**Dental cabinet with instrument trays**

**Who and why**
- For dentists whose surgeries are furnished in the style of about 1900. They want instruments within reach of the chair and out of sight afterwards.
- 100 a year, to order. Works cost €4,000 or less.

**Size and place**
- At most 960 mm wide, 560 mm deep and 2,000 mm high, over everything that projects. At most 100 kg empty.
- Work surface 800 to 1,050 mm high.
- Humidity 30 to 75 % over the year; floors up to 1 in 50 out of level.

**Trays**
- Two, each with a flat floor at least 240 mm across, for 2 kg.
- Tray centres reach 300 mm beyond the cabinet's front.
- A loaded tray sinks 8 mm at most and stays where it is left.
- Folded, they lie within the cabinet's outline. They come off without tools for washing.

**Storage**
- At least six drawers: two for boxes 60 mm tall, some shallow for 1 kg of hand instruments.
- A locked place where the best instruments can be seen, behind safety glass.
- A closed place for bottles 200 mm tall.
- Two open places 240 mm high, for 10 kg each.

**Surfaces**
- Work surface carries 20 kg.
- A writing surface, 380 x 240 mm, that disappears when not needed. It carries 10 kg, as does any door that opens to form a shelf.
- A mirror at least 250 mm across at 1,550 mm from the floor.

**Safety and use**
- Doors above the work surface, once open, stand no further forward than its foremost edge.
- With both trays loaded and fully out, the moment holding the cabinet down is at least 1.5 times the tipping moment.

The designer's answer:

**What the brief fixes**

Each tray carries 20 N. With its own weight and the link's, I allow 30 N. I allow oak about 1.4 % swelling across the grain from its state in the workshop; shrinkage can be slightly more.

**Design decisions**

1. **A deep bay on the left, a shallow tower on the right.** The case is 440 mm deep for 500 mm of its width and 320 mm deep for the rest. At 320 mm throughout, a writing slide drawn out 288 mm would keep only about 50 mm behind the rail's foremost point, and 100 N on its edge would push its tail up with some 550 N. At 440 mm throughout, the tower's short instruments would sit in needless oak. The lower half is an open stand, which gives the two open places, 274 mm high. Framed backs, housed in the shelves, keep it from racking.

2. **Two-part arms on an upright post.** The post stands 318 mm from the rear and the foremost knobs at 487 mm, so the brief needs a reach of about 470 mm. One rigid arm of that length plus half a tray takes over 600 mm, and the alcove is 426 mm wide. An arm of 350 mm and a link of 165 mm reach 515 mm and fold inside. All axes are vertical, so no counterbalance is needed.

3. **Post and sleeve sized by sag.** The load's moment is 20 N x 515 mm = 10.3 Nm. At the lowest collar setting:
   - post bending gives about 2.1 mm at the tray
   - the arm gives 2.0 mm, taking its smallest section throughout
   - 0.1 mm of play in the 60 mm sleeve gives 0.9 mm
   - elbow play and link together give 0.7 mm

   That is under 6 mm. A 10 mm post would bring it to about 9 mm, so I use 12.7 mm bright steel rod.

4. **Friction that can be set.** On a floor 1 in 50 out of level, a tray turns the arm with 30 N x 0.515 m x 0.02 = 0.3 Nm. A leather pad under an M8 screw should give about 1.2 Nm on the post. A disc spring at 210 N should give about 0.7 Nm at the elbow. Both are estimates. Each tray's spigot simply lifts out of its link.

5. **Tower doors that lift and slide in.** A side-hung door fills the 278 mm opening and would stand about 586 mm from the rear, past the worktop's 480 mm. Paired half-width doors would pass, but two middle stiles would split each glass. So each door hangs on two 6 mm stainless pins, lifts level and slides back over them on to ramped runners. The lower door has toughened glass and a lock that bolts into the worktop. The upper has a mirror.

6. **A drop door for the bottles.** It opens level on two butt hinges and a slotted brass stay. With 100 N at its outer edge, the stay pulls 100 x 253 / 93 = 272 N. Its net section of 19 mm² then sees 14 MPa.

7. **Wood running on wood for eight drawers and the slide.** Metal slides would cost more and look wrong. In the case, waxed oak runners carry the slide and the upper drawer of each pair; the lower two run on the base board. In the tower, a divider carries the convex drawer and thin shelves carry the three shallow ones. Runners are glued only at the front rail, so the case sides can shrink. The serpentine and convex drawers have 1.5 mm of headroom for swelling; the flat ones, which are taller, have 2.5 mm.

8. **Solid oak for most pieces, plywood where a wide board must keep its size.** The backs of the cupboard, case and tower, the drawer bottoms and the slide are plywood, which saves cost and stays flat. Frame panels are glued along their lower edges only, and can move in their grooves. The cornice's side lengths are glued at the mitre and screwed through slots, because the tower's sides move in depth.

9. **A mirror crest over the alcove.** It puts the mirror at face height, above the trays. Its rebate leaves 5 mm round the glass, so the shrinking crest does not squeeze it.

10. **A tie to the wall.** A pull of roughly 115 N at 1.5 m would tip the free-standing cabinet. A stainless angle therefore lies on the tower's top divider, passes through a notch in the back and is fixed to the wall, with fixings to suit each surgery's wall. The rear feet stand 14 mm behind the tower and a floor 1 in 50 out of level can lean its top 36 mm forward, so a row of holes bridges gaps of 14, 26, 38 and 50 mm; between these, the cabinet is drawn forward to the next. A slot would hold by friction alone. At three times that pull, the tie carries (345 x 1.5 - 172) / 1.77 = 195 N, which is little for two 4 mm screws in oak.

**How each family is made at 100 a year**

- Shelves and worktop: glued-up boards, routed to outline, housed and moulded. Inside corners are round.
- Sides and dividers: sawn and routed. The sides' grain runs upright.
- Feet, legs and trays: turned. Reeds and ribs are cut at indexed steps.
- Frames: routed tenons, grooves and rebates.
- Drawer boxes: half-blind machine dovetails, round on the inside as the cutter leaves them.
- Curved drawer fronts, crest and brackets: routed from the solid, with no undercuts in their faces.
- Alcove wall: six 1 mm veneers pressed over one form. The inner radius is 216 mm, so each veneer bends easily.
- Arms and links: sand-cast ductile iron, then drilled and reamed. Patterns are cheap at 200 castings of each; forging dies would not pay.
- Post, collars, flanges, pins and knobs: cut or turned from bar.
- Wall tie: cut from 3 mm stainless strip, drilled and bent.

**Bought**

Glass and mirrors, hinges, lock, magnets, door pins, disc springs, washers, dowels, felt, screws, nails and brads. Wood screws are brass, because oak stains round bare steel.

**Order of assembly**

1. Glue up the back frames. Set the feet in the bottom shelf, then add legs, ends, back, bracket and middle shelf.
2. Add the upper legs, back, bracket and the cupboard with its drop door, then the base board.
3. Dowel on the drawer case and close it with the worktop, which carries the post's socket.
4. Join the tower's sides with the dividers. Slide the nest's boards in from behind, add the back and dowel the tower on.
5. Stand the alcove's side, wall and post. Drop on collars, arms and trays.
6. Lower the alcove top with its crest, screw it to the tower and fit the cornice.
7. Put in the shallow drawers and hang the tower doors. Insert the slide, screw on its stop, then add the other drawers. Set the brakes. In the surgery, mark the wall through the tie's holes, fix the tie there, push the cabinet back to it and screw it to the top divider.

**Check against the brief**

- Size: met; 865 mm wide, 501 mm deep over feet and knobs, 1,800 mm high. Worktop height: met, 930 mm.
- Mass: estimated at 88 kg, to be weighed.
- Tray floor: met, 273 mm. Reach: met, 346 mm beyond the knobs.
- Tray sag and staying put: calculated to pass, to be tested.
- Folded trays: met, 407 mm from the rear at most. Removal without tools: met.
- Drawers: met, eight. The two serpentine ones are 71 mm deep inside.
- Locked display and safety glass: met.
- Bottles: met, 229 mm between sill and catch block. Open places: met for height.
- Writing surface: met, 438 x 244 mm. The slide travels 288 mm and comes 274 mm clear of the worktop at every point, but both edges curve, which takes 30 mm from the largest true rectangle. A travel of 280 mm would miss the depth by 4 mm; this one leaves some for swelling.
- Mirror: met, about 300 mm across at 1,550 mm.
- Open tower doors: met; the glazed one reaches 424 mm from the rear, against 480 mm for the worktop's foremost edge. It does overhang the stepped-back part below it, by 90 mm.
- Tipping: about 860 N x 0.2 m = 170 Nm against 60 N x 0.41 m = 25 Nm, nearly 7 times. To be tested, since the centre of mass is assumed near mid-depth.
- Loads on worktop, shelves, slide, trays, shallow drawers and drop door: to be tested.
- Humidity: to be tested. The flat drawers' fronts may swell 1.5 mm, so they are 105.5 mm high in openings of 108 mm and keep 1 mm free when swollen. At 106.5 mm, swelling would take all their headroom.
- Cost: not costed, so €4,000 or less isn't shown; material, bought parts and hours at 100 a year must be priced before release. Plywood, wooden runners and sand castings serve it.

**Weak spots: one to mend before release, one to test, the rest accepted**

- The mirror door slides only 195 mm, because its knob comes to the cornice. The glazed door stands 114 mm out of the tower when stowed.
- Nothing brakes a tower door; the hand must let it down, as on a glazed bookcase of the period, and a door let go too early can drop on fingers. This hazard stays open: each door needs a friction stay or damper, which isn't in the model yet. The instructions must also say to push it home before letting go, and to keep the other hand from under it on the way down.
- The cornice screws sit 20 mm above the top divider and are awkward to turn.
- The brads that hold the glazing beads need a load test.

design.py (build123d, millimetres) builds the pieces and their assembly, and ends with product, the parts list, where each made piece names the folder of its shop programs. Its other words: bodies: what moves as one, the first standing still; joins: how the copies of a body hold; joints: a tree, each at 0 in the pose drawn; flexible: thin and springy; stops: copies that meet at the end of a range; loops: pins that close a linkage; order: each copy with the way it comes from, and how far; show: about six seconds of the product at work; set: formed after fitting; carries: the load of its use; yearly: how many are made in a year; spec: the ratings, loads, sizes and flows of such a product. Part 1 of 3:

FILE: design.py
"""Oak dental cabinet: an open stand, a drawer case, a tower with pocket doors and an alcove with two swing-arm trays."""

from collections import namedtuple
from math import atan2, cos, degrees, dist, radians, sin, tan

from build123d import *


# Carcass: x from the left side, y from the back, z from the floor
WIDTH, BAY = 800, 500  # the whole case, and its deep left part
DEPTH, BAY_DEPTH, TOWER_DEPTH = 320, 440, 310
BOARD, OVERHANG, QUIRK, NOSE = 20, 14, 2, 8  # shelves and their edge mould
SIDE, BAY_SIDE, CUPBOARD_SIDE, RAIL = 22, 30, 28, 18
OPENING, BAY_OPENING = WIDTH - SIDE - BAY, BAY - 2 * BAY_SIDE
TOWER_X = BAY - SIDE
COLUMN_X, BAY_X = BAY + OPENING / 2, BAY / 2  # centre lines
FOOT_H, LEG_H, CASE_H, ALCOVE_H, TOWER_H = 68, 274, 234, 432, 870
Z_BOTTOM = FOOT_H + BOARD  # upper faces of the five boards
Z_MIDDLE = Z_BOTTOM + LEG_H + BOARD
Z_BASE = Z_MIDDLE + LEG_H + BOARD
Z_WORKTOP = Z_BASE + CASE_H + BOARD
Z_ALCOVE = Z_WORKTOP + ALCOVE_H + BOARD
SERPENTINE, HOLLOW_FRONT, BOW_FRONT = (4, -26), (16, 34), (20, -12)  # set-back of a front at its quarters and its middle
QUARTER = 160

# Joints
HOUSING, SHOULDER, CORNER, FIT, GAP = 6, 16, 4, 0.1, 1
PLY, BACK_LAP = 6, 10  # backs and their rebates
FRONT_SHOULDER = 40  # a side's tenons start behind the legs'
TENON_D, SOCKET = 16, 26  # the tenon of a foot or leg passes through the board into a socket in the leg or side above
SPIGOT = (TENON_D - FIT) / 2, BOARD + SOCKET - 1
DOWEL_D, DOWEL_L, DOWEL_X, DOWEL_Y = 8, 60, (17, BAY - SIDE / 2, WIDTH - SIDE / 2), (-60, -240)  # dowels tie the sides through the boards
DOWELS = [(x, y) for x in DOWEL_X for y in DOWEL_Y]
CLEAT_L, CLEAT_W, CLEAT_T, CLEAT_SCREWS = 60, 70, 14, (-14, 14)
PIN_D, PIN_L, PIN_OUT = 6, 20, 8  # ISO 2338 pins of the doors

# Stand
LEG_IN = 18
LEGS = [(LEG_IN, LEG_IN - BAY_DEPTH), (BAY - LEG_IN, LEG_IN - BAY_DEPTH), (WIDTH - CUPBOARD_SIDE / 2, LEG_IN - DEPTH)]
FEET = LEGS + [(CUPBOARD_SIDE / 2, -30), (WIDTH - CUPBOARD_SIDE / 2, -30)]
REEDS, RIBS = 12, 20
REEDED = [(52, 18), (68, 15.5), (90, 12), (118, 10), (146, 12.5), (168, 16)]  # height, radius
RIBBED = [(0, 29), (5, 37), (12, 42), (21, 44), (30, 42), (37, 37.5), (41, 32)]
STAND_BACK, BRACKET_T, BRACKET_L = 137, 12, 196  # the back frames stand well forward of the rear edge
BRACKET_TENON = -150, -24
MIDDLE_DOWELS = [(x, DOWEL_Y[0]) for x in DOWEL_X[::2]]
BASE_DOWELS = DOWELS[:1] + DOWELS[2:]

# Frames and panels
Frame = namedtuple("Frame", "width height stile top bottom glazed")
FRAME_T, STICKING = 18, 4
LIP, TONGUE, STUB, SLOTTER = 6, 10, 8, 50  # grooves and stub tenons
FALL_TENON, FALL_SLOTTER, BACK_BEVEL = 30, 80, 5  # the drop door's long tenons, and the angle at which its top edge falls to the back
LONG_BACK = Frame(WIDTH - 32, LEG_H, 44, 50, 50, False)
SHORT_BACK = LONG_BACK._replace(width=TOWER_X)
SILL_H = 21
CUPBOARD = WIDTH - TOWER_X - 2 * CUPBOARD_SIDE
DROP_DOOR = Frame(CUPBOARD - 2 * GAP, LEG_H - SILL_H - 2 * GAP, 49, 48, 56, False)
DIVIDER, DIVIDERS = 30, (416, 522, 810)  # undersides, above the worktop
GLASS_DOOR = Frame(OPENING - 2 * GAP, DIVIDERS[0] - 2 * GAP, 32, 39, 50, True)
MIRROR_DOOR = Frame(OPENING - 2 * GAP, DIVIDERS[2] - DIVIDERS[1] - DIVIDER - 2 * GAP, 32, 27, 28, True)
GLASS_T, GLASS_ROOM, BEAD, BACKBOARD = 3, 1.5, 9, 3
PIVOT = FRAME_T + PIN_D / 2  # pins below a door's top: a level door can pass over them
POCKETS = [(DIVIDERS[0] - GAP - PIVOT, 270), (DIVIDERS[2] - GAP - PIVOT, 195)]  # height of the pins, and the door's travel on them
PIVOT_Y, PIN_PLAY = FRAME_T / 2 - TOWER_DEPTH, 0.3
TRACK_D = PIN_OUT - GAP + 0.5  # depth of the grooves in a door's edges
GUIDE_AT, GUIDE_L, GUIDE_W, RAMP = 60, 70, 16, 30  # runners behind the pins carry a stowed door; they rise at this angle
GUIDE_DROP = FRAME_T / 2 + PIN_PLAY + RAIL
STOP, FELT, EASE = 6, 3, 6  # door stops, their felt, and the chamfer on a door's top edge
KEY_Z, KEY_D = 22, 20
LOCK_W, LOCK_H, LOCK_T, LOCK_SCREW, BOLT_W, THROW = 76, 34, 8, 34, 14, 6

# Drop door fittings
HINGE_L, HINGE_W, LEAF_T, KNUCKLE, HINGE_PIN, HINGE_X, HINGE_SCREW = 50, 16, 1.5, 5, 2.5, 86, 16
HINGE_Y, HINGE_Z = -DEPTH - KNUCKLE / 2, Z_MIDDLE + SILL_H - 0.75
DOOR_BACK, DROP = KNUCKLE / 2 + FRAME_T, 90  # the door's back lies behind the hinge; it opens level
STAY_W, STAY_T, STAY_X, STAY_END = 16, 2, 4 - CUPBOARD / 2, 8  # slotted stay
STAY_EYE, STAY_STUD = (DOOR_BACK + 12, 135), (90, 155)  # its rivet and its stud, behind and above the hinge
RIVET_D, RIVET_SHOULDER, STUD_D, STUD_IN = 4, 6, PIN_D - FIT, 18
EAR_X, EAR_FOOT = STAY_X + STAY_T + FIT, (40, 24)  # the stay's ear on the door
STAY_SCREWS = [(EAR_X + EAR_FOOT[1] / 2, STAY_EYE[1] + v) for v in (-13, 13)]
CATCH, CATCH_L, MAGNET_X, MAGNET_D, MAGNET_T = 24, 70, 50, 10, 3

# Drawers: their length runs from the back of the front to the case's back
Drawer = namedtuple("Drawer", "width height length")
FRONT_T, DRAWER_SIDE, DRAWER_BACK, BOTTOM_T, BOTTOM_Z, GROOVE = 18, 8, 12, 4, 5, 4
TAIL_W, TAIL_L, TAIL_ANGLE, TAIL_ENDS, TAIL_PITCH = 12, 8, 8, (18, 10), 26  # half-blind machine dovetails
BAY_RAILS, FLAT_RAIL = (82, 182, CASE_H - RAIL), (CASE_H - RAIL) / 2
RAIL_W, RUNNER_W, LAP = 70, 26, 16
HEAD_ROOM, FLAT_HEAD_ROOM = 1.5, 2.5  # over the deep drawers, which swell
NEST_IN, NEST_BOARDS, NEST_SHELVES, NEST_OPENING = 38, (24, 343), (123, 166, 201, 237, 273, 307), 30
SERPENTINE_DRAWER = Drawer(BAY_OPENING - 2 * GAP, BAY_RAILS[0] - HEAD_ROOM, BAY_DEPTH - SERPENTINE[0] - FRONT_T - PLY)
FLAT_DRAWER = Drawer(OPENING - 2 * GAP, FLAT_RAIL - FLAT_HEAD_ROOM, DEPTH - FRONT_T - PLY)
CONVEX_DRAWER = Drawer(OPENING - 2 * GAP, DIVIDERS[1] - DIVIDERS[0] - DIVIDER - HEAD_ROOM, TOWER_DEPTH - FRONT_T - PLY)
INNER_DRAWER = Drawer(OPENING - 2 * GAP, NEST_OPENING - GAP, TOWER_DEPTH - NEST_IN - FRONT_T - PLY)
SLIDE_T = BAY_RAILS[2] - BAY_RAILS[1] - RAIL - GAP
SLIDE_FRONT, SLIDE_LAP, SLIDE_TRAVEL = 46, 22, 288  # a plywood board is lapped into the slide's oak front
BELLY, BELLY_Z, PULL_X, PULL_TENON = 14, 18, 208, 6
MIRROR_KNOB, DROP_KNOB = 12, 229  # above the doors' lower edges
KNOB_HOLE, KNOB_THREAD, KNOB_TAPPED, KNOB_DRILLED, WASHER_T = 4.5, 4, 8, 10, 0.8  # M4

# Cornice
CORNICE_H, CORNICE_OUT, DENTIL_PITCH = 60, 35, 10
DENTIL_GAP = 4  # with round ends
CORNICE_SCREW = (-150, 50)  # the side lengths are glued only at their mitres, and screwed through slots
CORBEL_Z, CORBEL_W = 356, 20

# Wall tie: an angle on the top divider
TIE_W, TIE_T, TIE_L, TIE_H, WALL_Y = 50, 3, 114, 28, 14  # the rear feet touch a wall at WALL_Y
TIE_HOLES, TIE_SCREWS = range(44, 105, 12), (44, 68)  # from the wall; other pairs of holes serve when the tower's top stands further off

# Alcove and crest
ALCOVE_X, ALCOVE_DEPTH, STILE_W, STILE_T = 8, 305, 13, 14
BULGE_R, BULGE_ANGLE = 300, 48  # bowed front of the top board
WALL_R, WALL_AT, WALL_LEG = 222, (252, -232), 56  # outer radius, centre, straight ends
WALL_PIN_ANGLE, WALL_PIN_Z, STRIP_W = 15, (18, ALCOVE_H - 18), 16  # two brass pins hold the wall to a strip on the alcove's side
CLEAT_X, CLEAT_Y = TOWER_X + HOUSING - CLEAT_W / 2, -44  # ties the top board to the tower, behind the wall
CREST_Y, CREST_T = -84, 16
CREST_TENON = 10
CARVING = 4.5  # the leaf carving is cut as half-round scrolls and beads
MIRROR_REBATE, MIRROR_ROOM = 8, 5  # depth of the rebate, and its room round the glass, which lets the crest shrink
CREST_END = [(460, 362), (TOWER_X, 348)]  # at the tower the crest dips under the cornice, with room to swell
CREST_TOP = [(60, 332), (123, 333), (187, 338), (250, 349), (312, 365), (366, 377), (410, 379), (440, 373), *CREST_END]
CREST_MIRROR = [(152, 280), (216, 275), (290, 296), (358, 318), (397, 303), (422, 260), (427, 190), (435, 116), (393, 74), (309, 70),
                (206, 47), (152, 68), (116, 109), (112, 170), (103, 224), (128, 254)]  # the glass, under the rebate
BATTEN_X, BATTEN_W, BATTEN_T, BATTEN_H, BATTEN_SCREWS = (150, 300), 32, 12, 335, (26, 318)

# Swing arms
POST_D, POST_AT, POST_IN = 12.7, (78, -318), 14  # half-inch rod, cold drawn
ARM_L, LINK_L, BOSS_D, LINK_BOSS_D = 350, 165, 22, 20
PIVOT_D, PILOT, ELBOW_THREAD = 10, 9, 6  # reamed bores; the link's is this deep, and tapped M6 beyond
SLEEVE, ELBOW, LINK_BOSS, TRAY_BOSS = (-15, 45), (-10, 12), (0, 17), (8, 39)  # ends of the bosses
SET_SCREW = 5  # ISO 4026 M5 x 5
SLEEVE_BORE, PLAY, THRUST_T, POST_WASHER_T, COLLAR_H = POST_D + 0.1, 0.05, 2, 2.5, 12  # fits and washers
DISC_D, DISC_BORE, DISC_T, DISC_FREE, DISC_GAP = 20, 10.2, 0.5, 1.15, 0.85  # DIN 2093 C20 disc spring: 210 N in the gap that the elbow pin sets
BRAKE_Z, BRAKE_D, BRAKE_OUT, BRAKE_SCREW = 24, 15, 18, 8  # an M8 set screw in a lug behind the sleeve presses a leather pad on the post
PAD_D, PAD_T, PAD_SQUEEZE = 6.4, 4, 0.3
SOCKET_D, SOCKET_H = 52, 14  # under the worktop; slacken its set screw, and the post sinks into the case and frees the arms
FLANGE_D, FLANGE_T, NECK_H, FLANGE_PCD = 56, 4, 9, 40
TRAY_D, TRAY_H, HUB_H, DISH, RIM = 305, 26, 6, 7, 3
ARMS = [(Z_WORKTOP + 74, 9.5, 168.5), (Z_WORKTOP + 236, 43, 212.5)]  # height, angle of the arm, angle of the link to it

CUT = Mode.SUBTRACT
UP = (Align.CENTER, Align.CENTER, Align.MIN)


# Features that many pieces share. A board lies flat in its own frame, with z through its thickness.

def rect(x0, x1, y0, y1, radius=0, mode=Mode.ADD):
    with Locations(((x0 + x1) / 2, (y0 + y1) / 2)):
        w, h = abs(x1 - x0), abs(y1 - y0)
        if 2 * radius >= min(w, h):
            SlotOverall(max(w, h), min(w, h), rotation=90 * (h > w), mode=mode)
        elif radius:
            RectangleRounded(w, h, radius, mode=mode)
        else:
            Rectangle(w, h, mode=mode)


def block(x0, x1, y0, y1, z0, z1, radius=0, mode=Mode.ADD):
    with BuildSketch(Plane.XY.offset(z0)) as plan:
        rect(x0, x1, y0, y1, radius)
    extrude(plan.sketch, z1 - z0, dir=(0, 0, 1), mode=mode)


def pocket(x0, x1, y0, y1, z0, z1, radius=CORNER):
    block(x0, x1, y0, y1, z0, z1, radius, CUT)


def bore(points, d, z0, z1):
    with Locations([(x, y, min(z0, z1)) for x, y in points]):
        Cylinder(d / 2, abs(z1 - z0), align=UP, mode=CUT)


def end_holes(points, d, depth, way=1):
    """Holes at (x, y, z) that run along y, upward for way 1."""
    with Locations([Location(p, (way * 90, 0, 0)) for p in points]):
        Hole(d / 2, depth)


def strip(length, width, thickness):
    with BuildPart() as piece:
        Box(length, width, thickness, align=UP)
    return piece.part


def trace(points):
    """Lines through (x, y) points; a third number is the radius of an arc to that point, positive clockwise."""
    for a, b in zip(points, points[1:]):
        RadiusArc(a[:2], b[:2], b[2]) if len(b) > 2 else Line(a[:2], b)


def figure(points, plane=Plane.XY):
    with BuildSketch(plane) as sketch:
        with BuildLine():
            trace(points if points[-1][:2] == points[0] else [*points, points[0]])
        make_face()
    return sketch.sketch


def polar(r, angle):
    """A point at an angle clockwise from y."""
    return r * sin(radians(angle)), r * cos(radians(angle))


def turned(profile):
    revolve(figure(profile, Plane.XZ), Axis.Z)


def wave(middle, y, shape):
    """A shaped front across the bay's opening, from left to right."""
    half = BAY_OPENING / 2
    points = [(-half, 0), (-QUARTER, shape[0]), (0, shape[1]), (QUARTER, shape[0]), (half, 0)]
    Spline([(middle + u, y + v) for u, v in points], tangents=[(1, 0)] * 5)


def wave_board(back, shape=SERPENTINE, plane=Plane.XY):
    with BuildSketch(plane) as plan:
        with BuildLine():
            wave(0, 0, shape)
            Polyline((BAY_OPENING / 2, 0), (BAY_OPENING / 2, back), (-BAY_OPENING / 2, back), (-BAY_OPENING / 2, 0))
        make_face()
    return plan.sketch


def lobed(rows, count, root):
    """A shaft of round reeds; root is the radius between them, as a part of the full one."""
    sections = []
    for z, r in rows:
        with BuildSketch(Plane.XY.offset(z)) as section:
            with BuildLine():
                for k in range(count):
                    ThreePointArc([Vector(s * r, 0).rotate(Axis.Z, (k + t) * 360 / count) for s, t in ((root, -0.5), (1, 0), (root, 0.5))])
            make_face()
        sections.append(section.sketch)
    loft(sections)


def carve(bands, beads, z):
    """Half-round scrollwork and beads (x, y, radius) on the face at z."""
    for points in bands:
        path = Edge.make_spline([Vector(x, y, z - 0.5) for x, y in points])
        with BuildSketch(Plane(path @ 0, (0, 0, -1), path % 0)) as section:
            Circle(CARVING)
        sweep(section.sketch, path)
    for x, y, r in beads:
        with Locations((x, y, z - 1)):
            Sphere(r)


# Stand

def make_foot():
    with BuildPart() as foot:
        lobed(RIBBED, RIBS, 0.95)
        top, r = RIBBED[-1]
        turned([(0, top), (r - 2, top), (r - 3, top + 2, 2), (r - 4, 47, -4), (26, 50, 4), (25, 62, 8), (29, 64), (29, FOOT_H), (SPIGOT[0], FOOT_H),
                (SPIGOT[0], FOOT_H + SPIGOT[1]), (0, FOOT_H + SPIGOT[1])])
    return foot.part


def make_leg():
    (r, tenon), low, high = SPIGOT, REEDED[0][0], REEDED[-1][0]
    with BuildPart() as leg:
        turned([(0, 0), (19, 0), (17, 21, -12), (17, 28, 4), (19, 41, -7.5), (15, 46, 5), (15, low), (0, low)])
        lobed(REEDED, REEDS, 0.92)
        turned([(0, high), (14.5, high), (14.5, 171), (16, 179, -6), (18, 183, 4), (21, 190), (20, 197, -5), (14, 204), (15, 210, 4),
                (15, 235, -14.5), (14, 243, 5), (15, 252, -5), (14, 264, 8), (17, 269), (17, LEG_H), (r, LEG_H), (r, LEG_H + tenon), (0, LEG_H + tenon)])
        bore([(0, 0)], TENON_D, 0, SOCKET)
    return leg.part


def moulded(outline, edges):
    """A board with a quirked thumbnail mould on the chosen edges."""
    with BuildPart() as board:
        extrude(outline, BOARD - QUIRK, dir=(0, 0, 1))
        for end, radius in ((-1, NOSE), (0, NOSE - 3)):
            fillet(board.edges().group_by(Axis.Z)[end].filter_by(edges), radius)
        extrude(board.faces().sort_by(Axis.Z)[-1], QUIRK)
    add(board.part)


def shelf_outline(shape):
    left, step, right, far, near = -OVERHANG, BAY + OVERHANG, WIDTH + OVERHANG, -BAY_DEPTH - OVERHANG, -DEPTH - OVERHANG
    with BuildSketch() as plan:
        with BuildLine():
            FilletPolyline((left, 0), (left, far), (BAY_SIDE, far), radius=24)
            wave(BAY_X, far, shape)
            FilletPolyline((BAY - BAY_SIDE, far), (step, far), (step, near), (right, near), (right, 0), radius=[24, 30, 12])
            Line((right, 0), (left, 0))
        make_face()
    return plan.sketch


def shelf(shape, above, below, tenons=(), dowels=()):
    """One of the four shaped boards; above and below list the mortises for what meets it, as (x0, x1, y0, y1)."""
    moulded(shelf_outline(shape), lambda e: e.center().Y < -1)
    for mortises, z in ((above, BOARD - HOUSING), (below, 0)):
        for x0, x1, y0, y1 in mortises:
            pocket(x0 - FIT / 2, x1 + FIT / 2, y0 - FIT / 2, y1 + FIT / 2, z, z + HOUSING)
    for points, d in ((tenons, TENON_D), (dowels, DOWEL_D)):
        if points:
            bore(points, d, 0, BOARD)


def under(x, thickness, depth):
    return x, x + thickness, FRONT_SHOULDER - SHOULDER / 2 - depth, -SHOULDER / 2


def under_back(frame):
    return frame.stile - 2 * TONGUE, frame.width - frame.stile + 2 * TONGUE, -STAND_BACK - FRAME_T, -STAND_BACK


UNDER_BRACKET = 0, BRACKET_T, BRACKET_TENON[0] - STAND_BACK - FRAME_T - SHOULDER / 2, BRACKET_TENON[1] - STAND_BACK - FRAME_T + SHOULDER / 2
LOWER_TIER = [under_back(LONG_BACK), under(0, CUPBOARD_SIDE, STAND_BACK), under(WIDTH - CUPBOARD_SIDE, CUPBOARD_SIDE, STAND_BACK)]
UPPER_TIER = [under_back(SHORT_BACK), under(0, CUPBOARD_SIDE, STAND_BACK), under(TOWER_X, CUPBOARD_SIDE, DEPTH), under(WIDTH - CUPBOARD_SIDE, CUPBOARD_SIDE, DEPTH)]
CASE_TIER = [under(0, BAY_SIDE, BAY_DEPTH), under(BAY - BAY_SIDE, BAY_SIDE, BAY_DEPTH), under(WIDTH - SIDE, SIDE, DEPTH)]
ALCOVE_TIER = [under(ALCOVE_X, RAIL, ALCOVE_DEPTH)]
TOWER_TIER = [under(TOWER_X, SIDE, TOWER_DEPTH), under(WIDTH - SIDE, SIDE, TOWER_DEPTH)]


def make_bottom_shelf():
    with BuildPart() as board:
        shelf(BOW_FRONT, [*LOWER_TIER, UNDER_BRACKET], [], FEET)
    return board.part


def make_middle_shelf():
    with BuildPart() as board:
        shelf(HOLLOW_FRONT, [*UPPER_TIER, UNDER_BRACKET], LOWER_TIER, LEGS, MIDDLE_DOWELS)
    return board.part


def make_base_board():
    with BuildPart() as board:
        shelf(SERPENTINE, CASE_TIER, UPPER_TIER, LEGS[:2], BASE_DOWELS)
    return board.part


def wall_line(leg):
    """The middle of the alcove wall, in plan."""
    (x, y), r = WALL_AT, WALL_R - PLY / 2
    with BuildLine() as line:
        trace([(x - r, y - leg), (x - r, y), (x, y + r, r), (x + r, y, r), (x + r, y - leg)])
    return line.wire()


def alcove_seats(z, way, depth):
    """The wall's groove and the post's socket, cut from the face at z."""
    with BuildSketch(Plane.XY.offset(z)) as groove:
        SlotArc(wall_line(WALL_LEG + 2), PLY + 0.6)
    extrude(groove.sketch, way * HOUSING, dir=(0, 0, 1), mode=CUT)
    bore([POST_AT], POST_D + FIT, z, z + way * depth)


SOCKET_SCREWS = [(POST_AT[0] + x, POST_AT[1] + y) for x, y in (polar(FLANGE_PCD / 2, a) for a in (30, 150, 270))]


def make_worktop():
    with BuildPart() as board:
        shelf(SERPENTINE, ALCOVE_TIER + TOWER_TIER, CASE_TIER, dowels=DOWELS)
        alcove_seats(BOARD, -1, BOARD)
        bore(SOCKET_SCREWS, 2.1, 0, 13.5)
        y = FRAME_T - TOWER_DEPTH - LOCK_T / 2
        pocket(COLUMN_X - BOLT_W, COLUMN_X + BOLT_W, y - 3, y + 3, BOARD - THROW, BOARD)  # takes the lock's bolt
    return board.part


def upright(depth, height, thickness, top=True, back=0):
    """A side: x runs from -depth to the rear at -back, y up; it has a shouldered tenon below and, with top, above."""
    with BuildSketch() as plan:
        rect(-depth, -back, -HOUSING, height + HOUSING * top)
        for y, way in [(0, -1), (height, 1)][:1 + top]:
            for x, out in ((FRONT_SHOULDER - depth, -1), (-SHOULDER, 1)):
                rect(x, x + out * 2 * FRONT_SHOULDER, y, y + way * 2 * SHOULDER, CORNER, CUT)
    extrude(plan.sketch, thickness)

def dowelled(x, thickness, below, above=(), height=0):
    """Holes in the ends of a side that stands at x, for those of the dowels that meet it."""
    for dowels, y, way in ((below, -HOUSING, 1), (above, height + HOUSING, -1)):
        if points := [(v, y, u - x) for u, v in dowels if 0 < u - x < thickness]:
            end_holes(points, DOWEL_D, (DOWEL_L - BOARD) / 2 + HOUSING + 1, way)


def socketed(x, tenon, y=0):
    """The socket for a leg's or foot's tenon, in the lower end of a side that stands at x."""
    end_holes([(tenon[1], y, tenon[0] - x)], TENON_D, SOCKET - y)


def housings(levels, width, depth, face, way):
    """Stopped housings across a side, for boards whose undersides are at the levels."""
    for y in levels:
        pocket(SHOULDER / 2 - depth, SHOULDER, y - FIT / 2, y + width + FIT / 2, face, face + way * HOUSING)


def back_rebate(height, face, way):
    pocket(-PLY, 1, -HOUSING, height + HOUSING, face, face + way * BACK_LAP, 0)


def make_stand_end():  # closes the stand behind its back frames
    with BuildPart() as end:
        upright(STAND_BACK, LEG_H, CUPBOARD_SIDE)
        socketed(0, FEET[3], -HOUSING)
        dowelled(0, CUPBOARD_SIDE, [], MIDDLE_DOWELS, LEG_H)
    return end.part


def make_upper_stand_end():
    with BuildPart() as end:
        upright(STAND_BACK, LEG_H, CUPBOARD_SIDE)
        dowelled(0, CUPBOARD_SIDE, MIDDLE_DOWELS, BASE_DOWELS, LEG_H)
    return end.part

BRACKET_BANDS = [[(-20, 255), (-18, 215), (-19, 160), (-34, 98), (-62, 56), (-100, 35), (-116, 34)], [(-30, 26), (-70, 14), (-125, 13), (-160, 14), (-176, 20)]]
BRACKET_BEADS = [(-20, 255, 6.5), (-116, 34, 6.5), (-30, 26, 6.5), (-176, 20, 6.5), (-18, 52, 6), (-38, 50, 5)]


def make_bracket():
    front, rear = BRACKET_TENON
    with BuildPart() as bracket:
        with BuildSketch():
            with BuildLine():
                Polyline((-176, 0), (front, 0), (front, -HOUSING), (rear, -HOUSING), (rear, 0), (0, 0), (0, LEG_H), (-32, LEG_H))
                Spline((-32, LEG_H), (-25, 225), (-25, 165), (-40, 102), (-66, 62), (-104, 42))
                trace([(-104, 42), (-128, 36, -14), (-156, 28, 26), (-176, 40, -22), (-BRACKET_L, 20, -20), (-176, 0, -20)])
            make_face()
        extrude(amount=BRACKET_T)
        carve(BRACKET_BANDS, BRACKET_BEADS, BRACKET_T)
    return bracket.part


# Frames: stiles and rails have their origin on the sight edge, and their face at z = FRAME_T

def sight(frame):
    return frame.width - 2 * frame.stile, frame.height - frame.top - frame.bottom


def sticking(x0, x1, y0, y1):
    # The chamfer round a frame's opening turns the corners in mason's mitres
    with BuildSketch(Plane.XY.offset(FRAME_T)) as mouth:
        rect(x0 - STICKING, x1 + STICKING, y0 - STICKING, y1 + STICKING, STICKING + 0.5)
    extrude(mouth.sketch, -STICKING, taper=45, mode=CUT)


def top_edge(piece):
    """A pocket door's top edge is eased, so that it can turn under the divider."""
    chamfer(piece.edges().filter_by(Axis.X).group_by(Axis.Y)[-1].sort_by(Axis.Z)[-1], EASE)


def open_mortises(half, hand, depth, cutter, z0, z1):
    """In both ends of a stile; they run out with the cutter's radius."""
    for way in (-1, 1):
        pocket(hand * (depth - cutter), hand * depth, way * (half + TONGUE - cutter / 2), way * (half + 2 * cutter), z0, z1, cutter / 2)


def stile(frame, hand=1, width=None):
    half, width = sight(frame)[1] / 2, width or frame.stile
    with BuildPart() as piece:
        block(0, hand * width, -half - frame.bottom, half + frame.top, 0, FRAME_T)
        if frame.glazed:
            top_edge(piece)
            pocket(0, hand * TONGUE, -frame.height, frame.height, 0, FRAME_T - LIP, 0)
            open_mortises(half, hand, TONGUE + STUB, SLOTTER, 4, BEAD)
        else:
            pocket(0, hand * TONGUE, -frame.height, frame.height, LIP, FRAME_T - LIP, 0)
        sticking(*sorted((0, -hand * frame.stile)), -half, half)
    return piece.part


def rail(frame, width, way=1, tenon=TONGUE):
    half = sight(frame)[0] / 2
    with BuildPart() as piece:
        block(-half, half, 0, way * width, 0, FRAME_T)
        if frame.glazed:
            if way > 0:
                top_edge(piece)
            block(-half - TONGUE, half + TONGUE, 0, way * width, 0, FRAME_T - LIP)
            block(-half - TONGUE - STUB + 0.5, half + TONGUE + STUB - 0.5, 0, way * width, 4 + FIT / 2, BEAD - FIT / 2)
            pocket(-2 * half, 2 * half, 0, way * TONGUE, 0, FRAME_T - LIP, 0)
        else:
            block(-half - tenon + 0.5, half + tenon - 0.5, 0, way * width, LIP + FIT / 2, FRAME_T - LIP - FIT / 2)
            pocket(-2 * half, 2 * half, 0, way * TONGUE, LIP, FRAME_T - LIP, 0)
        sticking(-2 * half, 2 * half, *sorted((0, -way * width)))
    return piece.part


def field(width, height, z, border, rise, y=0):
    """A raised field: a bevel from the rectangle at z, and a small step up to the flat."""
    with BuildSketch(Plane.XY.offset(z)) as foot:
        rect(-width / 2, width / 2, y - height / 2, y + height / 2)
    with BuildSketch(Plane.XY.offset(z + rise - 2)) as crown:
        rect(border - width / 2, width / 2 - border, y + border - height / 2, y + height / 2 - border)
    loft([foot.sketch, crown.sketch])
    extrude(crown.sketch, 2)


def panel(frame):
    (width, height), thickness = sight(frame), FRAME_T - 2 * LIP - 0.2
    with BuildPart() as piece:
        Box(width + 2 * TONGUE - 2, height + 2 * TONGUE - 4, thickness, align=UP)  # in its groove it can swell 4 across the grain, or shrink 6
        field(width - 4, height - 4, thickness, 20, 5)
    return piece.part


def make_stand_stile():
    return stile(LONG_BACK)


def make_wide_stand_stile():
    return stile(LONG_BACK, width=LONG_BACK.stile + WIDTH - LONG_BACK.width)


def make_long_rail():
    return rail(LONG_BACK, LONG_BACK.top + HOUSING)


def make_short_rail():
    return rail(SHORT_BACK, SHORT_BACK.top + HOUSING)


def make_long_panel():
    return panel(LONG_BACK)


def make_short_panel():
    return panel(SHORT_BACK)


# Cupboard and drop door

DROP_Z = Z_MIDDLE + SILL_H + GAP  # the door's lower edge
DROP_MID = DROP_Z + DROP_DOOR.bottom + sight(DROP_DOOR)[1] / 2
DROP_TOP = DROP_MID + sight(DROP_DOOR)[1] / 2  # sight edge of its top rail
HINGE_SCREWS = [x + s * HINGE_SCREW for x in (-HINGE_X, HINGE_X) for s in (-1, 1)]
EYES = STAY_EYE, (-STAY_EYE[1], STAY_EYE[0])  # with the door shut, and level
STAY_SHUT, STAY_OPEN = (dist(eye, STAY_STUD) for eye in EYES)
STAY_ANGLE, STAY_LEVEL = (degrees(atan2(STAY_STUD[1] - z, STAY_STUD[0] - y)) for y, z in EYES)
MAGNET_Z = Z_BASE - BOARD - CATCH / 2 - 2


def make_cupboard_left():
    with BuildPart() as side:
        upright(DEPTH, LEG_H, CUPBOARD_SIDE)
        back_rebate(LEG_H, CUPBOARD_SIDE, -1)
        dowelled(TOWER_X, CUPBOARD_SIDE, [], BASE_DOWELS, LEG_H)
        bore([(HINGE_Y + STAY_STUD[0], HINGE_Z + STAY_STUD[1] - Z_MIDDLE)], PIN_D, CUPBOARD_SIDE - STUD_IN, CUPBOARD_SIDE)
    return side.part


def make_cupboard_right():
    with BuildPart() as side:
        upright(DEPTH, LEG_H, CUPBOARD_SIDE)
        back_rebate(LEG_H, 0, 1)
        socketed(WIDTH - CUPBOARD_SIDE, LEGS[2])
        dowelled(WIDTH - CUPBOARD_SIDE, CUPBOARD_SIDE, MIDDLE_DOWELS, BASE_DOWELS, LEG_H)
    return side.part


def make_cupboard_back():
    return strip(CUPBOARD + 2 * BACK_LAP, LEG_H, PLY)


def make_sill():
    with BuildPart() as sill:
        block(-CUPBOARD / 2, CUPBOARD / 2, 0, 30, 0, SILL_H)
        for x in (-HINGE_X, HINGE_X):
            pocket(x - HINGE_L / 2 - 2, x + HINGE_L / 2 + 2, -CORNER, HINGE_W + 2, SILL_H - 2.5, SILL_H)
        bore([(x, FRAME_T / 2) for x in HINGE_SCREWS], 1.8, SILL_H - 14.5, SILL_H)
    return sill.part


def make_catch_block():
    with BuildPart() as piece:
        Box(CATCH_L, CATCH, RAIL, align=UP)
        bore([(0, -2)], MAGNET_D + FIT, RAIL - MAGNET_T, RAIL)
    return piece.part


def back_bevel(top):
    """Lets the door's top edge swing under the base board."""
    split(bisect_by=Plane((0, top, FRAME_T), z_dir=(0, -1, tan(radians(BACK_BEVEL)))))


def drop_stile(hand):
    half = sight(DROP_DOOR)[1] / 2
    with BuildPart() as piece:
        add(stile(DROP_DOOR, hand))
        open_mortises(half, hand, FALL_TENON, FALL_SLOTTER, LIP, FRAME_T - LIP)
        back_bevel(half + DROP_DOOR.top)
    return piece.part


def make_drop_left_stile():
    with BuildPart() as piece:
        add(drop_stile(-1))
        bore([(x + sight(DROP_DOOR)[0] / 2, HINGE_Z + z - DROP_MID) for x, z in STAY_SCREWS], 2.1, 0, 15)
    return piece.part


def make_drop_right_stile():
    return drop_stile(1)


def make_drop_top_rail():
    with BuildPart() as piece:
        add(rail(DROP_DOOR, DROP_DOOR.top, 1, FALL_TENON))
        back_bevel(DROP_DOOR.top)
        bore([(0, DROP_Z + DROP_KNOB - DROP_TOP)], KNOB_HOLE, 0, FRAME_T)
        bore([(MAGNET_X, MAGNET_Z - DROP_TOP)], MAGNET_D + FIT, 0, MAGNET_T)
    return piece.part


def make_drop_bottom_rail():
    with BuildPart() as piece:
        add(rail(DROP_DOOR, DROP_DOOR.bottom, -1, FALL_TENON))
        end_holes([(x, -DROP_DOOR.bottom, FRAME_T / 2) for x in HINGE_SCREWS], 1.8, 12)
    return piece.part


def make_drop_panel():
    return panel(DROP_DOOR)


def stay_plan():
    """The stay lies along x from its rivet. The far end of its slot meets the stud when the door is level."""
    with BuildSketch() as plan:
        rect(-STAY_END, STAY_OPEN + STAY_END, -STAY_W / 2, STAY_W / 2, STAY_END)
        rect(STAY_SHUT - STAY_END, STAY_OPEN + STUD_D / 2, -STUD_D / 2 - 0.3, STUD_D / 2 + 0.3, STAY_END, CUT)
        Circle(RIVET_SHOULDER / 2 + 0.15, mode=CUT)
    return plan.sketch


def make_stay():
    with BuildPart() as stay:
        extrude(stay_plan(), STAY_T, dir=(0, 0, 1))
    return stay.part


def ear_plan():
    """The ear that stands up from the door's back, about its rivet."""
    root, half = DOOR_BACK + 2 * STAY_T - STAY_EYE[0], EAR_FOOT[0] / 2
    return figure([(root, -half), (root + 3, -half), polar(STAY_END, 130), (*polar(STAY_END, 50), -STAY_END), (root + 3, half), (root, half)])


def make_stay_ear():
    x, r = DOOR_BACK - STAY_EYE[0], STAY_T
    with BuildPart() as ear:
        extrude(ear_plan(), STAY_T, dir=(0, 0, 1))
        bore([(0, 0)], RIVET_D + FIT, 0, STAY_T)
        foot = [(x + 2 * r, 0), (x + 2 * r, r), (x + r, 2 * r, r), (x + r, EAR_FOOT[1]), (x, EAR_FOOT[1]), (x, 2 * r), (x + 2 * r, 0, -2 * r)]
        extrude(figure(foot, Plane.XZ), EAR_FOOT[0] / 2, both=True)
        with Locations([Location((x + r, z - STAY_EYE[1], u - EAR_X), (0, 90, 0)) for u, z in STAY_SCREWS]):
            CounterSinkHole(1.7, 3, STAY_T, 90)
    return ear.part


UNDER_HEAD = -STAY_T - 2 * FIT
RIVET = [(0, UNDER_HEAD - 1.5), (5, UNDER_HEAD - 1.5), (5, UNDER_HEAD), (RIVET_SHOULDER / 2, UNDER_HEAD), (RIVET_SHOULDER / 2, 0), (RIVET_D / 2, 0)]


def make_stay_rivet():
    """The stay turns on its shoulder; its tail is peened over the ear."""
    with BuildPart() as rivet:
        turned([*RIVET, (RIVET_D / 2, STAY_T), (3.2, STAY_T), (0, STAY_T + 2, -3.6)])
    return rivet.part


STUD_L = STUD_IN + CUPBOARD / 2 + STAY_X + STAY_T + GAP
STUD = [(0, 0), (STUD_D / 2 - 0.5, 0), (STUD_D / 2, 0.5), (STUD_D / 2, STUD_L), (6, STUD_L), (6, STUD_L + 2), (0, STUD_L + 2)]


def make_stay_stud():
    with BuildPart() as stud:
        turned(STUD)
    return stud.part


def hinge_leaf(way):
    """A leaf of a loose-pin butt hinge, about its axis x: the door's (way 1) has the middle knuckle."""
    with BuildPart() as leaf:
        block(-HINGE_L / 2, HINGE_L / 2, 0, KNUCKLE / 2 + HINGE_W, way * 0.25, way * (0.25 + LEAF_T))
        Cylinder(KNUCKLE / 2, HINGE_L, rotation=(0, 90, 0))
        for x0, x1 in ([(-HINGE_L, -10), (10, HINGE_L)] if way > 0 else [(-10.1, 10.1)]):
            pocket(x0, x1, -KNUCKLE, KNUCKLE / 2 + 0.2, -KNUCKLE, KNUCKLE, 0)
        Cylinder((HINGE_PIN + (PLAY if way > 0 else -0.03)) / 2, HINGE_L, rotation=(0, 90, 0), mode=CUT)
        with Locations([Location((x, (KNUCKLE + FRAME_T) / 2, way * 0.25), (90 + way * 90, 0, 0)) for x in (-HINGE_SCREW, HINGE_SCREW)]):
            CounterSinkHole(1.35, 2.5, LEAF_T, 90)
    return leaf.part


# Drawer case

def make_case_left():
    with BuildPart() as side:
        upright(BAY_DEPTH, CASE_H, BAY_SIDE)
        housings(BAY_RAILS, RAIL, BAY_DEPTH, BAY_SIDE, -1)
        back_rebate(CASE_H, BAY_SIDE, -1)
        socketed(0, LEGS[0])
        dowelled(0, BAY_SIDE, BASE_DOWELS, DOWELS, CASE_H)
    return side.part


def make_partition():
    with BuildPart() as side:
        upright(BAY_DEPTH, CASE_H, BAY_SIDE, back=PLY)
        housings(BAY_RAILS, RAIL, BAY_DEPTH, 0, 1)
        housings([FLAT_RAIL], RAIL, DEPTH, BAY_SIDE, -1)
        socketed(BAY - BAY_SIDE, LEGS[1])
        dowelled(BAY - BAY_SIDE, BAY_SIDE, BASE_DOWELS, DOWELS, CASE_H)
    return side.part


def make_case_right():
    with BuildPart() as side:
        upright(DEPTH, CASE_H, SIDE)
        housings([FLAT_RAIL], RAIL, DEPTH, 0, 1)
        back_rebate(CASE_H, 0, 1)
        dowelled(WIDTH - SIDE, SIDE, BASE_DOWELS, DOWELS, CASE_H)
    return side.part


def make_case_back():
    return strip(WIDTH - BAY_SIDE - SIDE + 2 * BACK_LAP, CASE_H, PLY)


def housed(span, depth, thickness):
    """A board between two sides, from its front at y = 0; its tenons are shouldered at the front."""
    with BuildSketch() as plan:
        rect(-span / 2 - HOUSING, span / 2 + HOUSING, 0, depth)
        for way in (-1, 1):
            rect(way * span / 2, way * (span / 2 + SHOULDER), -SHOULDER, SHOULDER, CORNER, CUT)
    extrude(plan.sketch, thickness)


def runner_lap(span):
    pocket(-span, span, RAIL_W - LAP, RAIL_W, RAIL / 2, RAIL, 0)


def make_serpentine_rail():
    with BuildPart() as piece:
        housed(BAY_OPENING, RAIL_W, RAIL)
        pocket(-BAY_OPENING / 2, BAY_OPENING / 2, 0, SHOULDER / 2, 0, RAIL, 0)
        extrude(wave_board(SHOULDER / 2), RAIL, dir=(0, 0, 1))
        runner_lap(BAY_OPENING)
    return piece.part


def make_flat_rail():
    with BuildPart() as piece:
        housed(OPENING, RAIL_W, RAIL)
        runner_lap(OPENING)
    return piece.part


def runner(depth):
    # Waxed, and glued only at its lap, so that the side can shrink
    with BuildPart() as piece:
        block(-RUNNER_W / 2, RUNNER_W / 2, RAIL_W - LAP, depth - PLY - 4, 0, RAIL)
        pocket(-RUNNER_W, RUNNER_W, 0, RAIL_W, 0, RAIL / 2, 0)
    return piece.part


def make_long_runner():
    return runner(BAY_DEPTH)


def make_short_runner():
    return runner(DEPTH)


SLIDE_HALF, SLIDE_STOP = BAY_OPENING / 2 - GAP, RAIL_W + SLIDE_TRAVEL + CLEAT_W / 2  # a cleat under the slide meets the rail


def make_slide():
    with BuildPart() as slide:
        block(-SLIDE_HALF, SLIDE_HALF, SLIDE_FRONT - SLIDE_LAP, BAY_DEPTH - PLY, 0, SLIDE_T)
        pocket(-BAY, BAY, 0, SLIDE_FRONT, 0, SLIDE_T / 2, 0)
        bore([(x, SLIDE_STOP) for x in CLEAT_SCREWS], 2.8, 0, 12)
    return slide.part


def make_slide_front():
    with BuildPart() as front:
        extrude(wave_board(SLIDE_FRONT), SLIDE_T, dir=(0, 0, 1))
        block(-SLIDE_HALF, SLIDE_HALF, -SLIDE_FRONT, SLIDE_FRONT, 0, SLIDE_T, mode=Mode.INTERSECT)
        pocket(-BAY, BAY, SLIDE_FRONT - SLIDE_LAP, SLIDE_FRONT, SLIDE_T / 2, SLIDE_T, 0)
        end_holes([(x, 0, SLIDE_T / 2) for x in (-PULL_X, PULL_X)], PULL_TENON, 13)
    return front.part


def make_cleat():
    with BuildPart() as cleat:
        Box(CLEAT_L, CLEAT_W, CLEAT_T, align=UP)
        with Locations([Location((x, 0, 0), (180, 0, 0)) for x in CLEAT_SCREWS]):
            CounterSinkHole(2.25, 4, CLEAT_T, 90)
    return cleat.part


def make_slide_pull():
    with BuildPart() as pull:
        turned([(0, -12), ((PULL_TENON - FIT) / 2, -12), ((PULL_TENON - FIT) / 2, 0), (4, 0), (4, 3.5, 3), (4, 8, -2.6), (0, 9, -9)])
    return pull.part


# Drawers: the sides are dovetailed into fronts and backs, and all four are grooved for the bottom

def tails(drawer):
    """The heights of a corner's dovetails."""
    first, span = TAIL_ENDS[0], drawer.height - sum(TAIL_ENDS)
    gaps = round(span / TAIL_PITCH)
    return [first + span * k / max(gaps, 1) for k in range(gaps + 1)]


def dovetail(width):
    """A tail or its socket, from its root at z = 0: it runs out along x, and is round toward the drawer's inside, as the cutter leaves it."""
    tip, root = width / 2, width / 2 - TAIL_L * tan(radians(TAIL_ANGLE))
    with BuildPart() as tail:
        extrude(figure([(-root, 0), (root, 0), (tip, TAIL_L), (-tip, TAIL_L)], Plane.YZ), DRAWER_SIDE - TAIL_W / 2, dir=(1, 0, 0))
        revolve(figure([(0, 0), (root, 0), (tip, TAIL_L), (0, TAIL_L)], Plane.YZ), Axis.Z, 180)
    return tail.part


def drawer_joints(drawer, knob=None, thickness=FRONT_T):
    half = drawer.width / 2
    with Locations([Location((way * (half - DRAWER_SIDE + TAIL_W / 2), y, 0), 90 - way * 90) for way in (-1, 1) for y in tails(drawer)]):
        add(dovetail(TAIL_W), mode=CUT)
    end = half - DRAWER_SIDE + GROOVE + 1.5
    pocket(-end, end, BOTTOM_Z, BOTTOM_Z + BOTTOM_T + FIT, 0, GROOVE)
    if knob:
        bore([(0, knob)], KNOB_HOLE, 0, 2 * thickness)
        if thickness > FRONT_T:
            bore([(0, knob)], 12, 0, thickness - FRONT_T)


def drawer_board(drawer, thickness):
    block(-drawer.width / 2, drawer.width / 2, 0, drawer.height, 0, thickness)


def make_serpentine_front():
    drawer, ends = SERPENTINE_DRAWER, FRONT_T + SERPENTINE[0]
    with BuildPart() as front:
        extrude(wave_board(ends, plane=Plane((0, 0, ends), (1, 0, 0), (0, 1, 0))), drawer.height, dir=(0, 1, 0))
        block(-drawer.width / 2, drawer.width / 2, 0, drawer.height, 0, 4 * FRONT_T, mode=Mode.INTERSECT)
        drawer_joints(drawer, drawer.height / 2, ends - SERPENTINE[1])
    return front.part


def make_flat_front():
    drawer = FLAT_DRAWER
    with BuildPart() as front:
        drawer_board(drawer, FRONT_T - 4)
        field(drawer.width - 4, drawer.height - 4, FRONT_T - 4, 15, 4, drawer.height / 2)
        drawer_joints(drawer, drawer.height / 2)
    return front.part


def make_convex_front():
    drawer, full = CONVEX_DRAWER, FRONT_T + BELLY
    with BuildPart() as front:
        with BuildSketch(Plane.YZ):
            with BuildLine():
                Spline((0, full - 6), (BELLY_Z - 7, full - 0.5), (BELLY_Z, full), (BELLY_Z + 7, full - 0.5), (50, FRONT_T + 5), (drawer.height, FRONT_T + 2))
                Polyline((drawer.height, FRONT_T + 2), (drawer.height, 0), (0, 0), (0, full - 6))
            make_face()
        extrude(amount=drawer.width / 2, both=True)
        drawer_joints(drawer, BELLY_Z, full)
    return front.part


def make_inner_front():
    with BuildPart() as front:
        drawer_board(INNER_DRAWER, FRONT_T)
        drawer_joints(INNER_DRAWER, INNER_DRAWER.height / 2 + 1)
    return front.part

def drawer_back(drawer):
    with BuildPart() as back:
        drawer_board(drawer, DRAWER_BACK)
        drawer_joints(drawer)
    return back.part


def side_length(drawer):
    """Between its shoulders."""
    return drawer.length - DRAWER_BACK


def drawer_side(drawer):
    half = side_length(drawer) / 2
    with BuildPart() as side:
        block(-half, half, 0, drawer.height, 0, DRAWER_SIDE)
        pocket(-half, half, BOTTOM_Z, BOTTOM_Z + BOTTOM_T + FIT, DRAWER_SIDE - GROOVE, DRAWER_SIDE, 0)
        with Locations([Plane((way * half, y, DRAWER_SIDE - TAIL_W / 2), (0, 0, -1), (way, 0, 0)) for way in (-1, 1) for y in tails(drawer)]):
            add(dovetail(TAIL_W - FIT))
    return side.part


def drawer_bottom(drawer):
    return strip(drawer.width - 2 * (DRAWER_SIDE - GROOVE) - 1, drawer.length - DRAWER_BACK + 2 * GROOVE - 1, BOTTOM_T)


def make_serpentine_side():
    return drawer_side(SERPENTINE_DRAWER)


def make_serpentine_back():
    return drawer_back(SERPENTINE_DRAWER)


def make_serpentine_bottom():
    return drawer_bottom(SERPENTINE_DRAWER)


def make_flat_side():
    return drawer_side(FLAT_DRAWER)


def make_flat_back():
    return drawer_back(FLAT_DRAWER)


def make_flat_bottom():
    return drawer_bottom(FLAT_DRAWER)


def make_convex_side():
    return drawer_side(CONVEX_DRAWER)

def make_convex_back():
    return drawer_back(CONVEX_DRAWER)


def make_convex_bottom():
    return drawer_bottom(CONVEX_DRAWER)


def make_inner_side():
    return drawer_side(INNER_DRAWER)


def make_inner_back():
    return drawer_back(INNER_DRAWER)


def make_inner_bottom():
    return drawer_bottom(INNER_DRAWER)


def knob(profile):
    with BuildPart() as piece:
        turned(profile)
        bore([(0, 0)], KNOB_THREAD, 0, KNOB_TAPPED)
        bore([(0, 0)], KNOB_THREAD - 0.7, 0, KNOB_DRILLED)
    return piece.part


def make_knob():
    return knob([(0, 0), (7, 0), (7, 1.5), (5, 4, 3), (5, 7), (10.5, 12.5, 6), (11, 17.5, -2.8), (0, 21, -20)])


def make_small_knob():
    return knob([(0, 0), (5, 0), (5, 1), (4, 3, 2.5), (7, 7.5, 4), (7, 12.5, -2.8), (0, 14, -17)])


# Tower

def tower_side(x, face, way):
    with BuildPart() as side:
        upright(TOWER_DEPTH, TOWER_H, SIDE, top=False)
        dowelled(x, SIDE, DOWELS)
        housings(DIVIDERS, DIVIDER, TOWER_DEPTH, face, way)
        housings(NEST_BOARDS, RAIL, TOWER_DEPTH - NEST_IN, face, way)
        housings(NEST_SHELVES, PLY, TOWER_DEPTH - NEST_IN, face, way)
        back_rebate(TOWER_H, face, way)
        for z, _ in POCKETS:
            bore([(PIVOT_Y, z)], PIN_D, face, face + way * (PIN_L - PIN_OUT))
            short_housing(PIVOT_Y + GUIDE_AT, GUIDE_L, z - GUIDE_DROP, RAIL, face, way)
        y, z = CORNICE_SCREW[0], TOWER_H - CORNICE_H + CORNICE_SCREW[1]
        pocket(y - 6, y + 6, z - 2.25, z + 2.25, 0, SIDE)
    return side.part


def short_housing(x, length, y, width, face, way):
    pocket(x - CORNER, x + length + CORNER, y - FIT / 2, y + width + FIT / 2, face, face + way * HOUSING)


def make_tower_left():
    with BuildPart() as side:
        add(tower_side(TOWER_X, SIDE, -1))
        short_housing(CLEAT_Y - CLEAT_L / 2, CLEAT_L, ALCOVE_H - CLEAT_T, CLEAT_T, 0, 1)
    return side.part


def make_tower_right():
    return tower_side(WIDTH - SIDE, 0, 1)


def make_door_runner():
    with BuildPart() as piece:
        extrude(figure([(0, 0), (GUIDE_L, 0), (GUIDE_L, RAIL), (RAIL / tan(radians(RAMP)), RAIL)], Plane.YZ), GUIDE_W / 2, both=True)
    return piece.part


def make_tower_back():
    with BuildPart() as back:
        Box(OPENING + 2 * BACK_LAP, TOWER_H, PLY, align=UP)
        pocket(-TIE_W / 2 - CORNER, TIE_W / 2 + CORNER, DIVIDERS[2] + DIVIDER - GAP - TOWER_H / 2, TOWER_H, 0, PLY)  # lets the wall tie through
    return back.part


def make_wall_tie():
    t = TIE_T
    with BuildPart() as tie:
        extrude(figure([(-TIE_L, 0), (-2 * t, 0), (0, 2 * t, -2 * t), (0, TIE_H), (-t, TIE_H), (-t, 2 * t), (-2 * t, t, t), (-TIE_L, t)], Plane.YZ), TIE_W / 2, both=True)
        bore([(0, -d) for d in TIE_HOLES], 4.5, 0, t)
        end_holes([(x, -t, 17) for x in (-15, 15)], 5.5, t)  # for the wall's fixings
    return tie.part


def tower_board(front, thickness):
    with BuildPart() as board:
        housed(OPENING, TOWER_DEPTH - front - PLY, thickness)
    return board.part


def make_divider():
    return tower_board(0, DIVIDER)


def make_top_divider():
    with BuildPart() as board:
        add(tower_board(0, DIVIDER))
        bore([(0, TOWER_DEPTH + WALL_Y - d) for d in TIE_SCREWS], 2.8, DIVIDER - 21, DIVIDER)
    return board.part


def make_nest_board():
    return tower_board(NEST_IN, RAIL)


def make_nest_shelf():
    return tower_board(NEST_IN, PLY)


def make_door_stop():
    return strip(OPENING - 2 * GAP, 2 * STOP, STOP)


def make_corbel():
    with BuildPart() as corbel:
        extrude(figure([(0, 0), (0, 172), (-5, 172), (-5, 164, -4.5), (-6, 156, 7), (-17, 128, 45), (-17, 116, -7), (-15, 112, 4), (-15, 64), (-11, 60, 4),
                        (-13, 42, -13), (-6, 16, 40), (-6, 0, -9)]), CORBEL_W, dir=(0, 0, 1))
    return corbel.part


CORNICE = [(0, 0), (0, 4), (7, 4, 3.6), (24, 4), (28, 9, -6), (28, 14), (37, 14), (37, 17), (40, 17), (48, 25, -13), (53, 32, 8), (53, CORNICE_OUT),
           (CORNICE_H, CORNICE_OUT), (CORNICE_H, 0)]  # height, projection
DENTIL_BAND = (28, 37, 9)  # its edges, and the floor between the teeth


def cornice(length, mitres):
    """A length of crown mould along x, mitred at the ends named by -1 and 1."""
    with BuildPart() as piece:
        extrude(figure(CORNICE, Plane.YZ.offset(-length / 2 - CORNICE_OUT)), length + 2 * CORNICE_OUT, dir=(1, 0, 0))
        for way in (-1, 1):
            split(bisect_by=Plane((way * length / 2, 0, 0), z_dir=(-way, 0, way in mitres)))
        with BuildSketch(Plane.XY.offset(DENTIL_BAND[2])) as gaps:
            with Locations((0, DENTIL_BAND[1] - 8)), GridLocations(DENTIL_PITCH, 0, length // DENTIL_PITCH, 1):
                SlotOverall(16, DENTIL_GAP, rotation=90)
        extrude(gaps.sketch, CORNICE_OUT, mode=CUT)
        if len(mitres) == 1:
            bore([(-mitres[0] * (CORNICE_SCREW[0] + length / 2), CORNICE_SCREW[1])], 2.8, 0, 18)
    return piece.part


def make_front_cornice():
    return cornice(WIDTH - TOWER_X, (-1, 1))


def make_left_cornice():
    return cornice(TOWER_DEPTH, (1,))


def make_right_cornice():
    return cornice(TOWER_DEPTH, (-1,))


# Pocket doors: each hangs, turns and slides on two pins that stand in the tower's sides

def track(frame, travel):
    """The two ends of the pin's way along a stile."""
    top = sight(frame)[1] / 2 + frame.top - PIVOT - PIN_PLAY
    return top, top - travel + 2 * PIN_PLAY


def pocket_stile(frame, travel, hand):
    """The groove in its edge opens to the back at its lower end: pushed home and lifted, the door comes off its pins."""
    (top, low), r = track(frame, travel), PIN_D / 2 + PIN_PLAY
    with BuildPart() as piece:
        add(stile(frame, hand))
        with BuildSketch(Plane.YZ.offset(hand * frame.stile)) as groove:
            rect(low - r, top + r, FRAME_T / 2 - r, FRAME_T / 2 + r, r)
            rect(low - r, low + r, -r, FRAME_T / 2)
        extrude(groove.sketch, -hand * TRACK_D, mode=CUT)
    return piece.part


def make_glass_left_stile():
    return pocket_stile(GLASS_DOOR, POCKETS[0][1], -1)


def make_glass_right_stile():
    return pocket_stile(GLASS_DOOR, POCKETS[0][1], 1)


def make_glass_top_rail():
    return rail(GLASS_DOOR, GLASS_DOOR.top)


def keyhole():
    with BuildSketch() as hole:
        with Locations((0, 2)):
            Circle(2.75)
        rect(-1.6, 1.6, -6, 2, 1.6)
    return hole.sketch


def make_glass_bottom_rail():
    edge = -GLASS_DOOR.bottom
    with BuildPart() as piece:
        add(rail(GLASS_DOOR, GLASS_DOOR.bottom, -1))
        pocket(-LOCK_W / 2 - 2, LOCK_W / 2 + 2, edge - CORNER, edge + LOCK_H + 2, 0, LEAF_T)
        pocket(-BOLT_W - 2, BOLT_W + 2, edge - CORNER, edge + LOCK_H + 2, 0, LOCK_T + 0.5)
        pocket(-3, 3, edge + KEY_Z - 7, edge + KEY_Z + 6, 0, FRAME_T)
        bore([(x, edge + LOCK_H / 2) for x in (-LOCK_SCREW, LOCK_SCREW)], 1.8, 0, 13)
    return piece.part


def make_escutcheon():
    with BuildPart() as plate:
        Cylinder(KEY_D / 2, LEAF_T, align=UP)
        extrude(keyhole(), LEAF_T, mode=CUT)
    return plate.part


def make_long_bead():
    return strip(sight(GLASS_DOOR)[1] + 2 * TONGUE, TONGUE, BEAD)


def make_short_bead():
    return strip(sight(GLASS_DOOR)[0], TONGUE, BEAD)
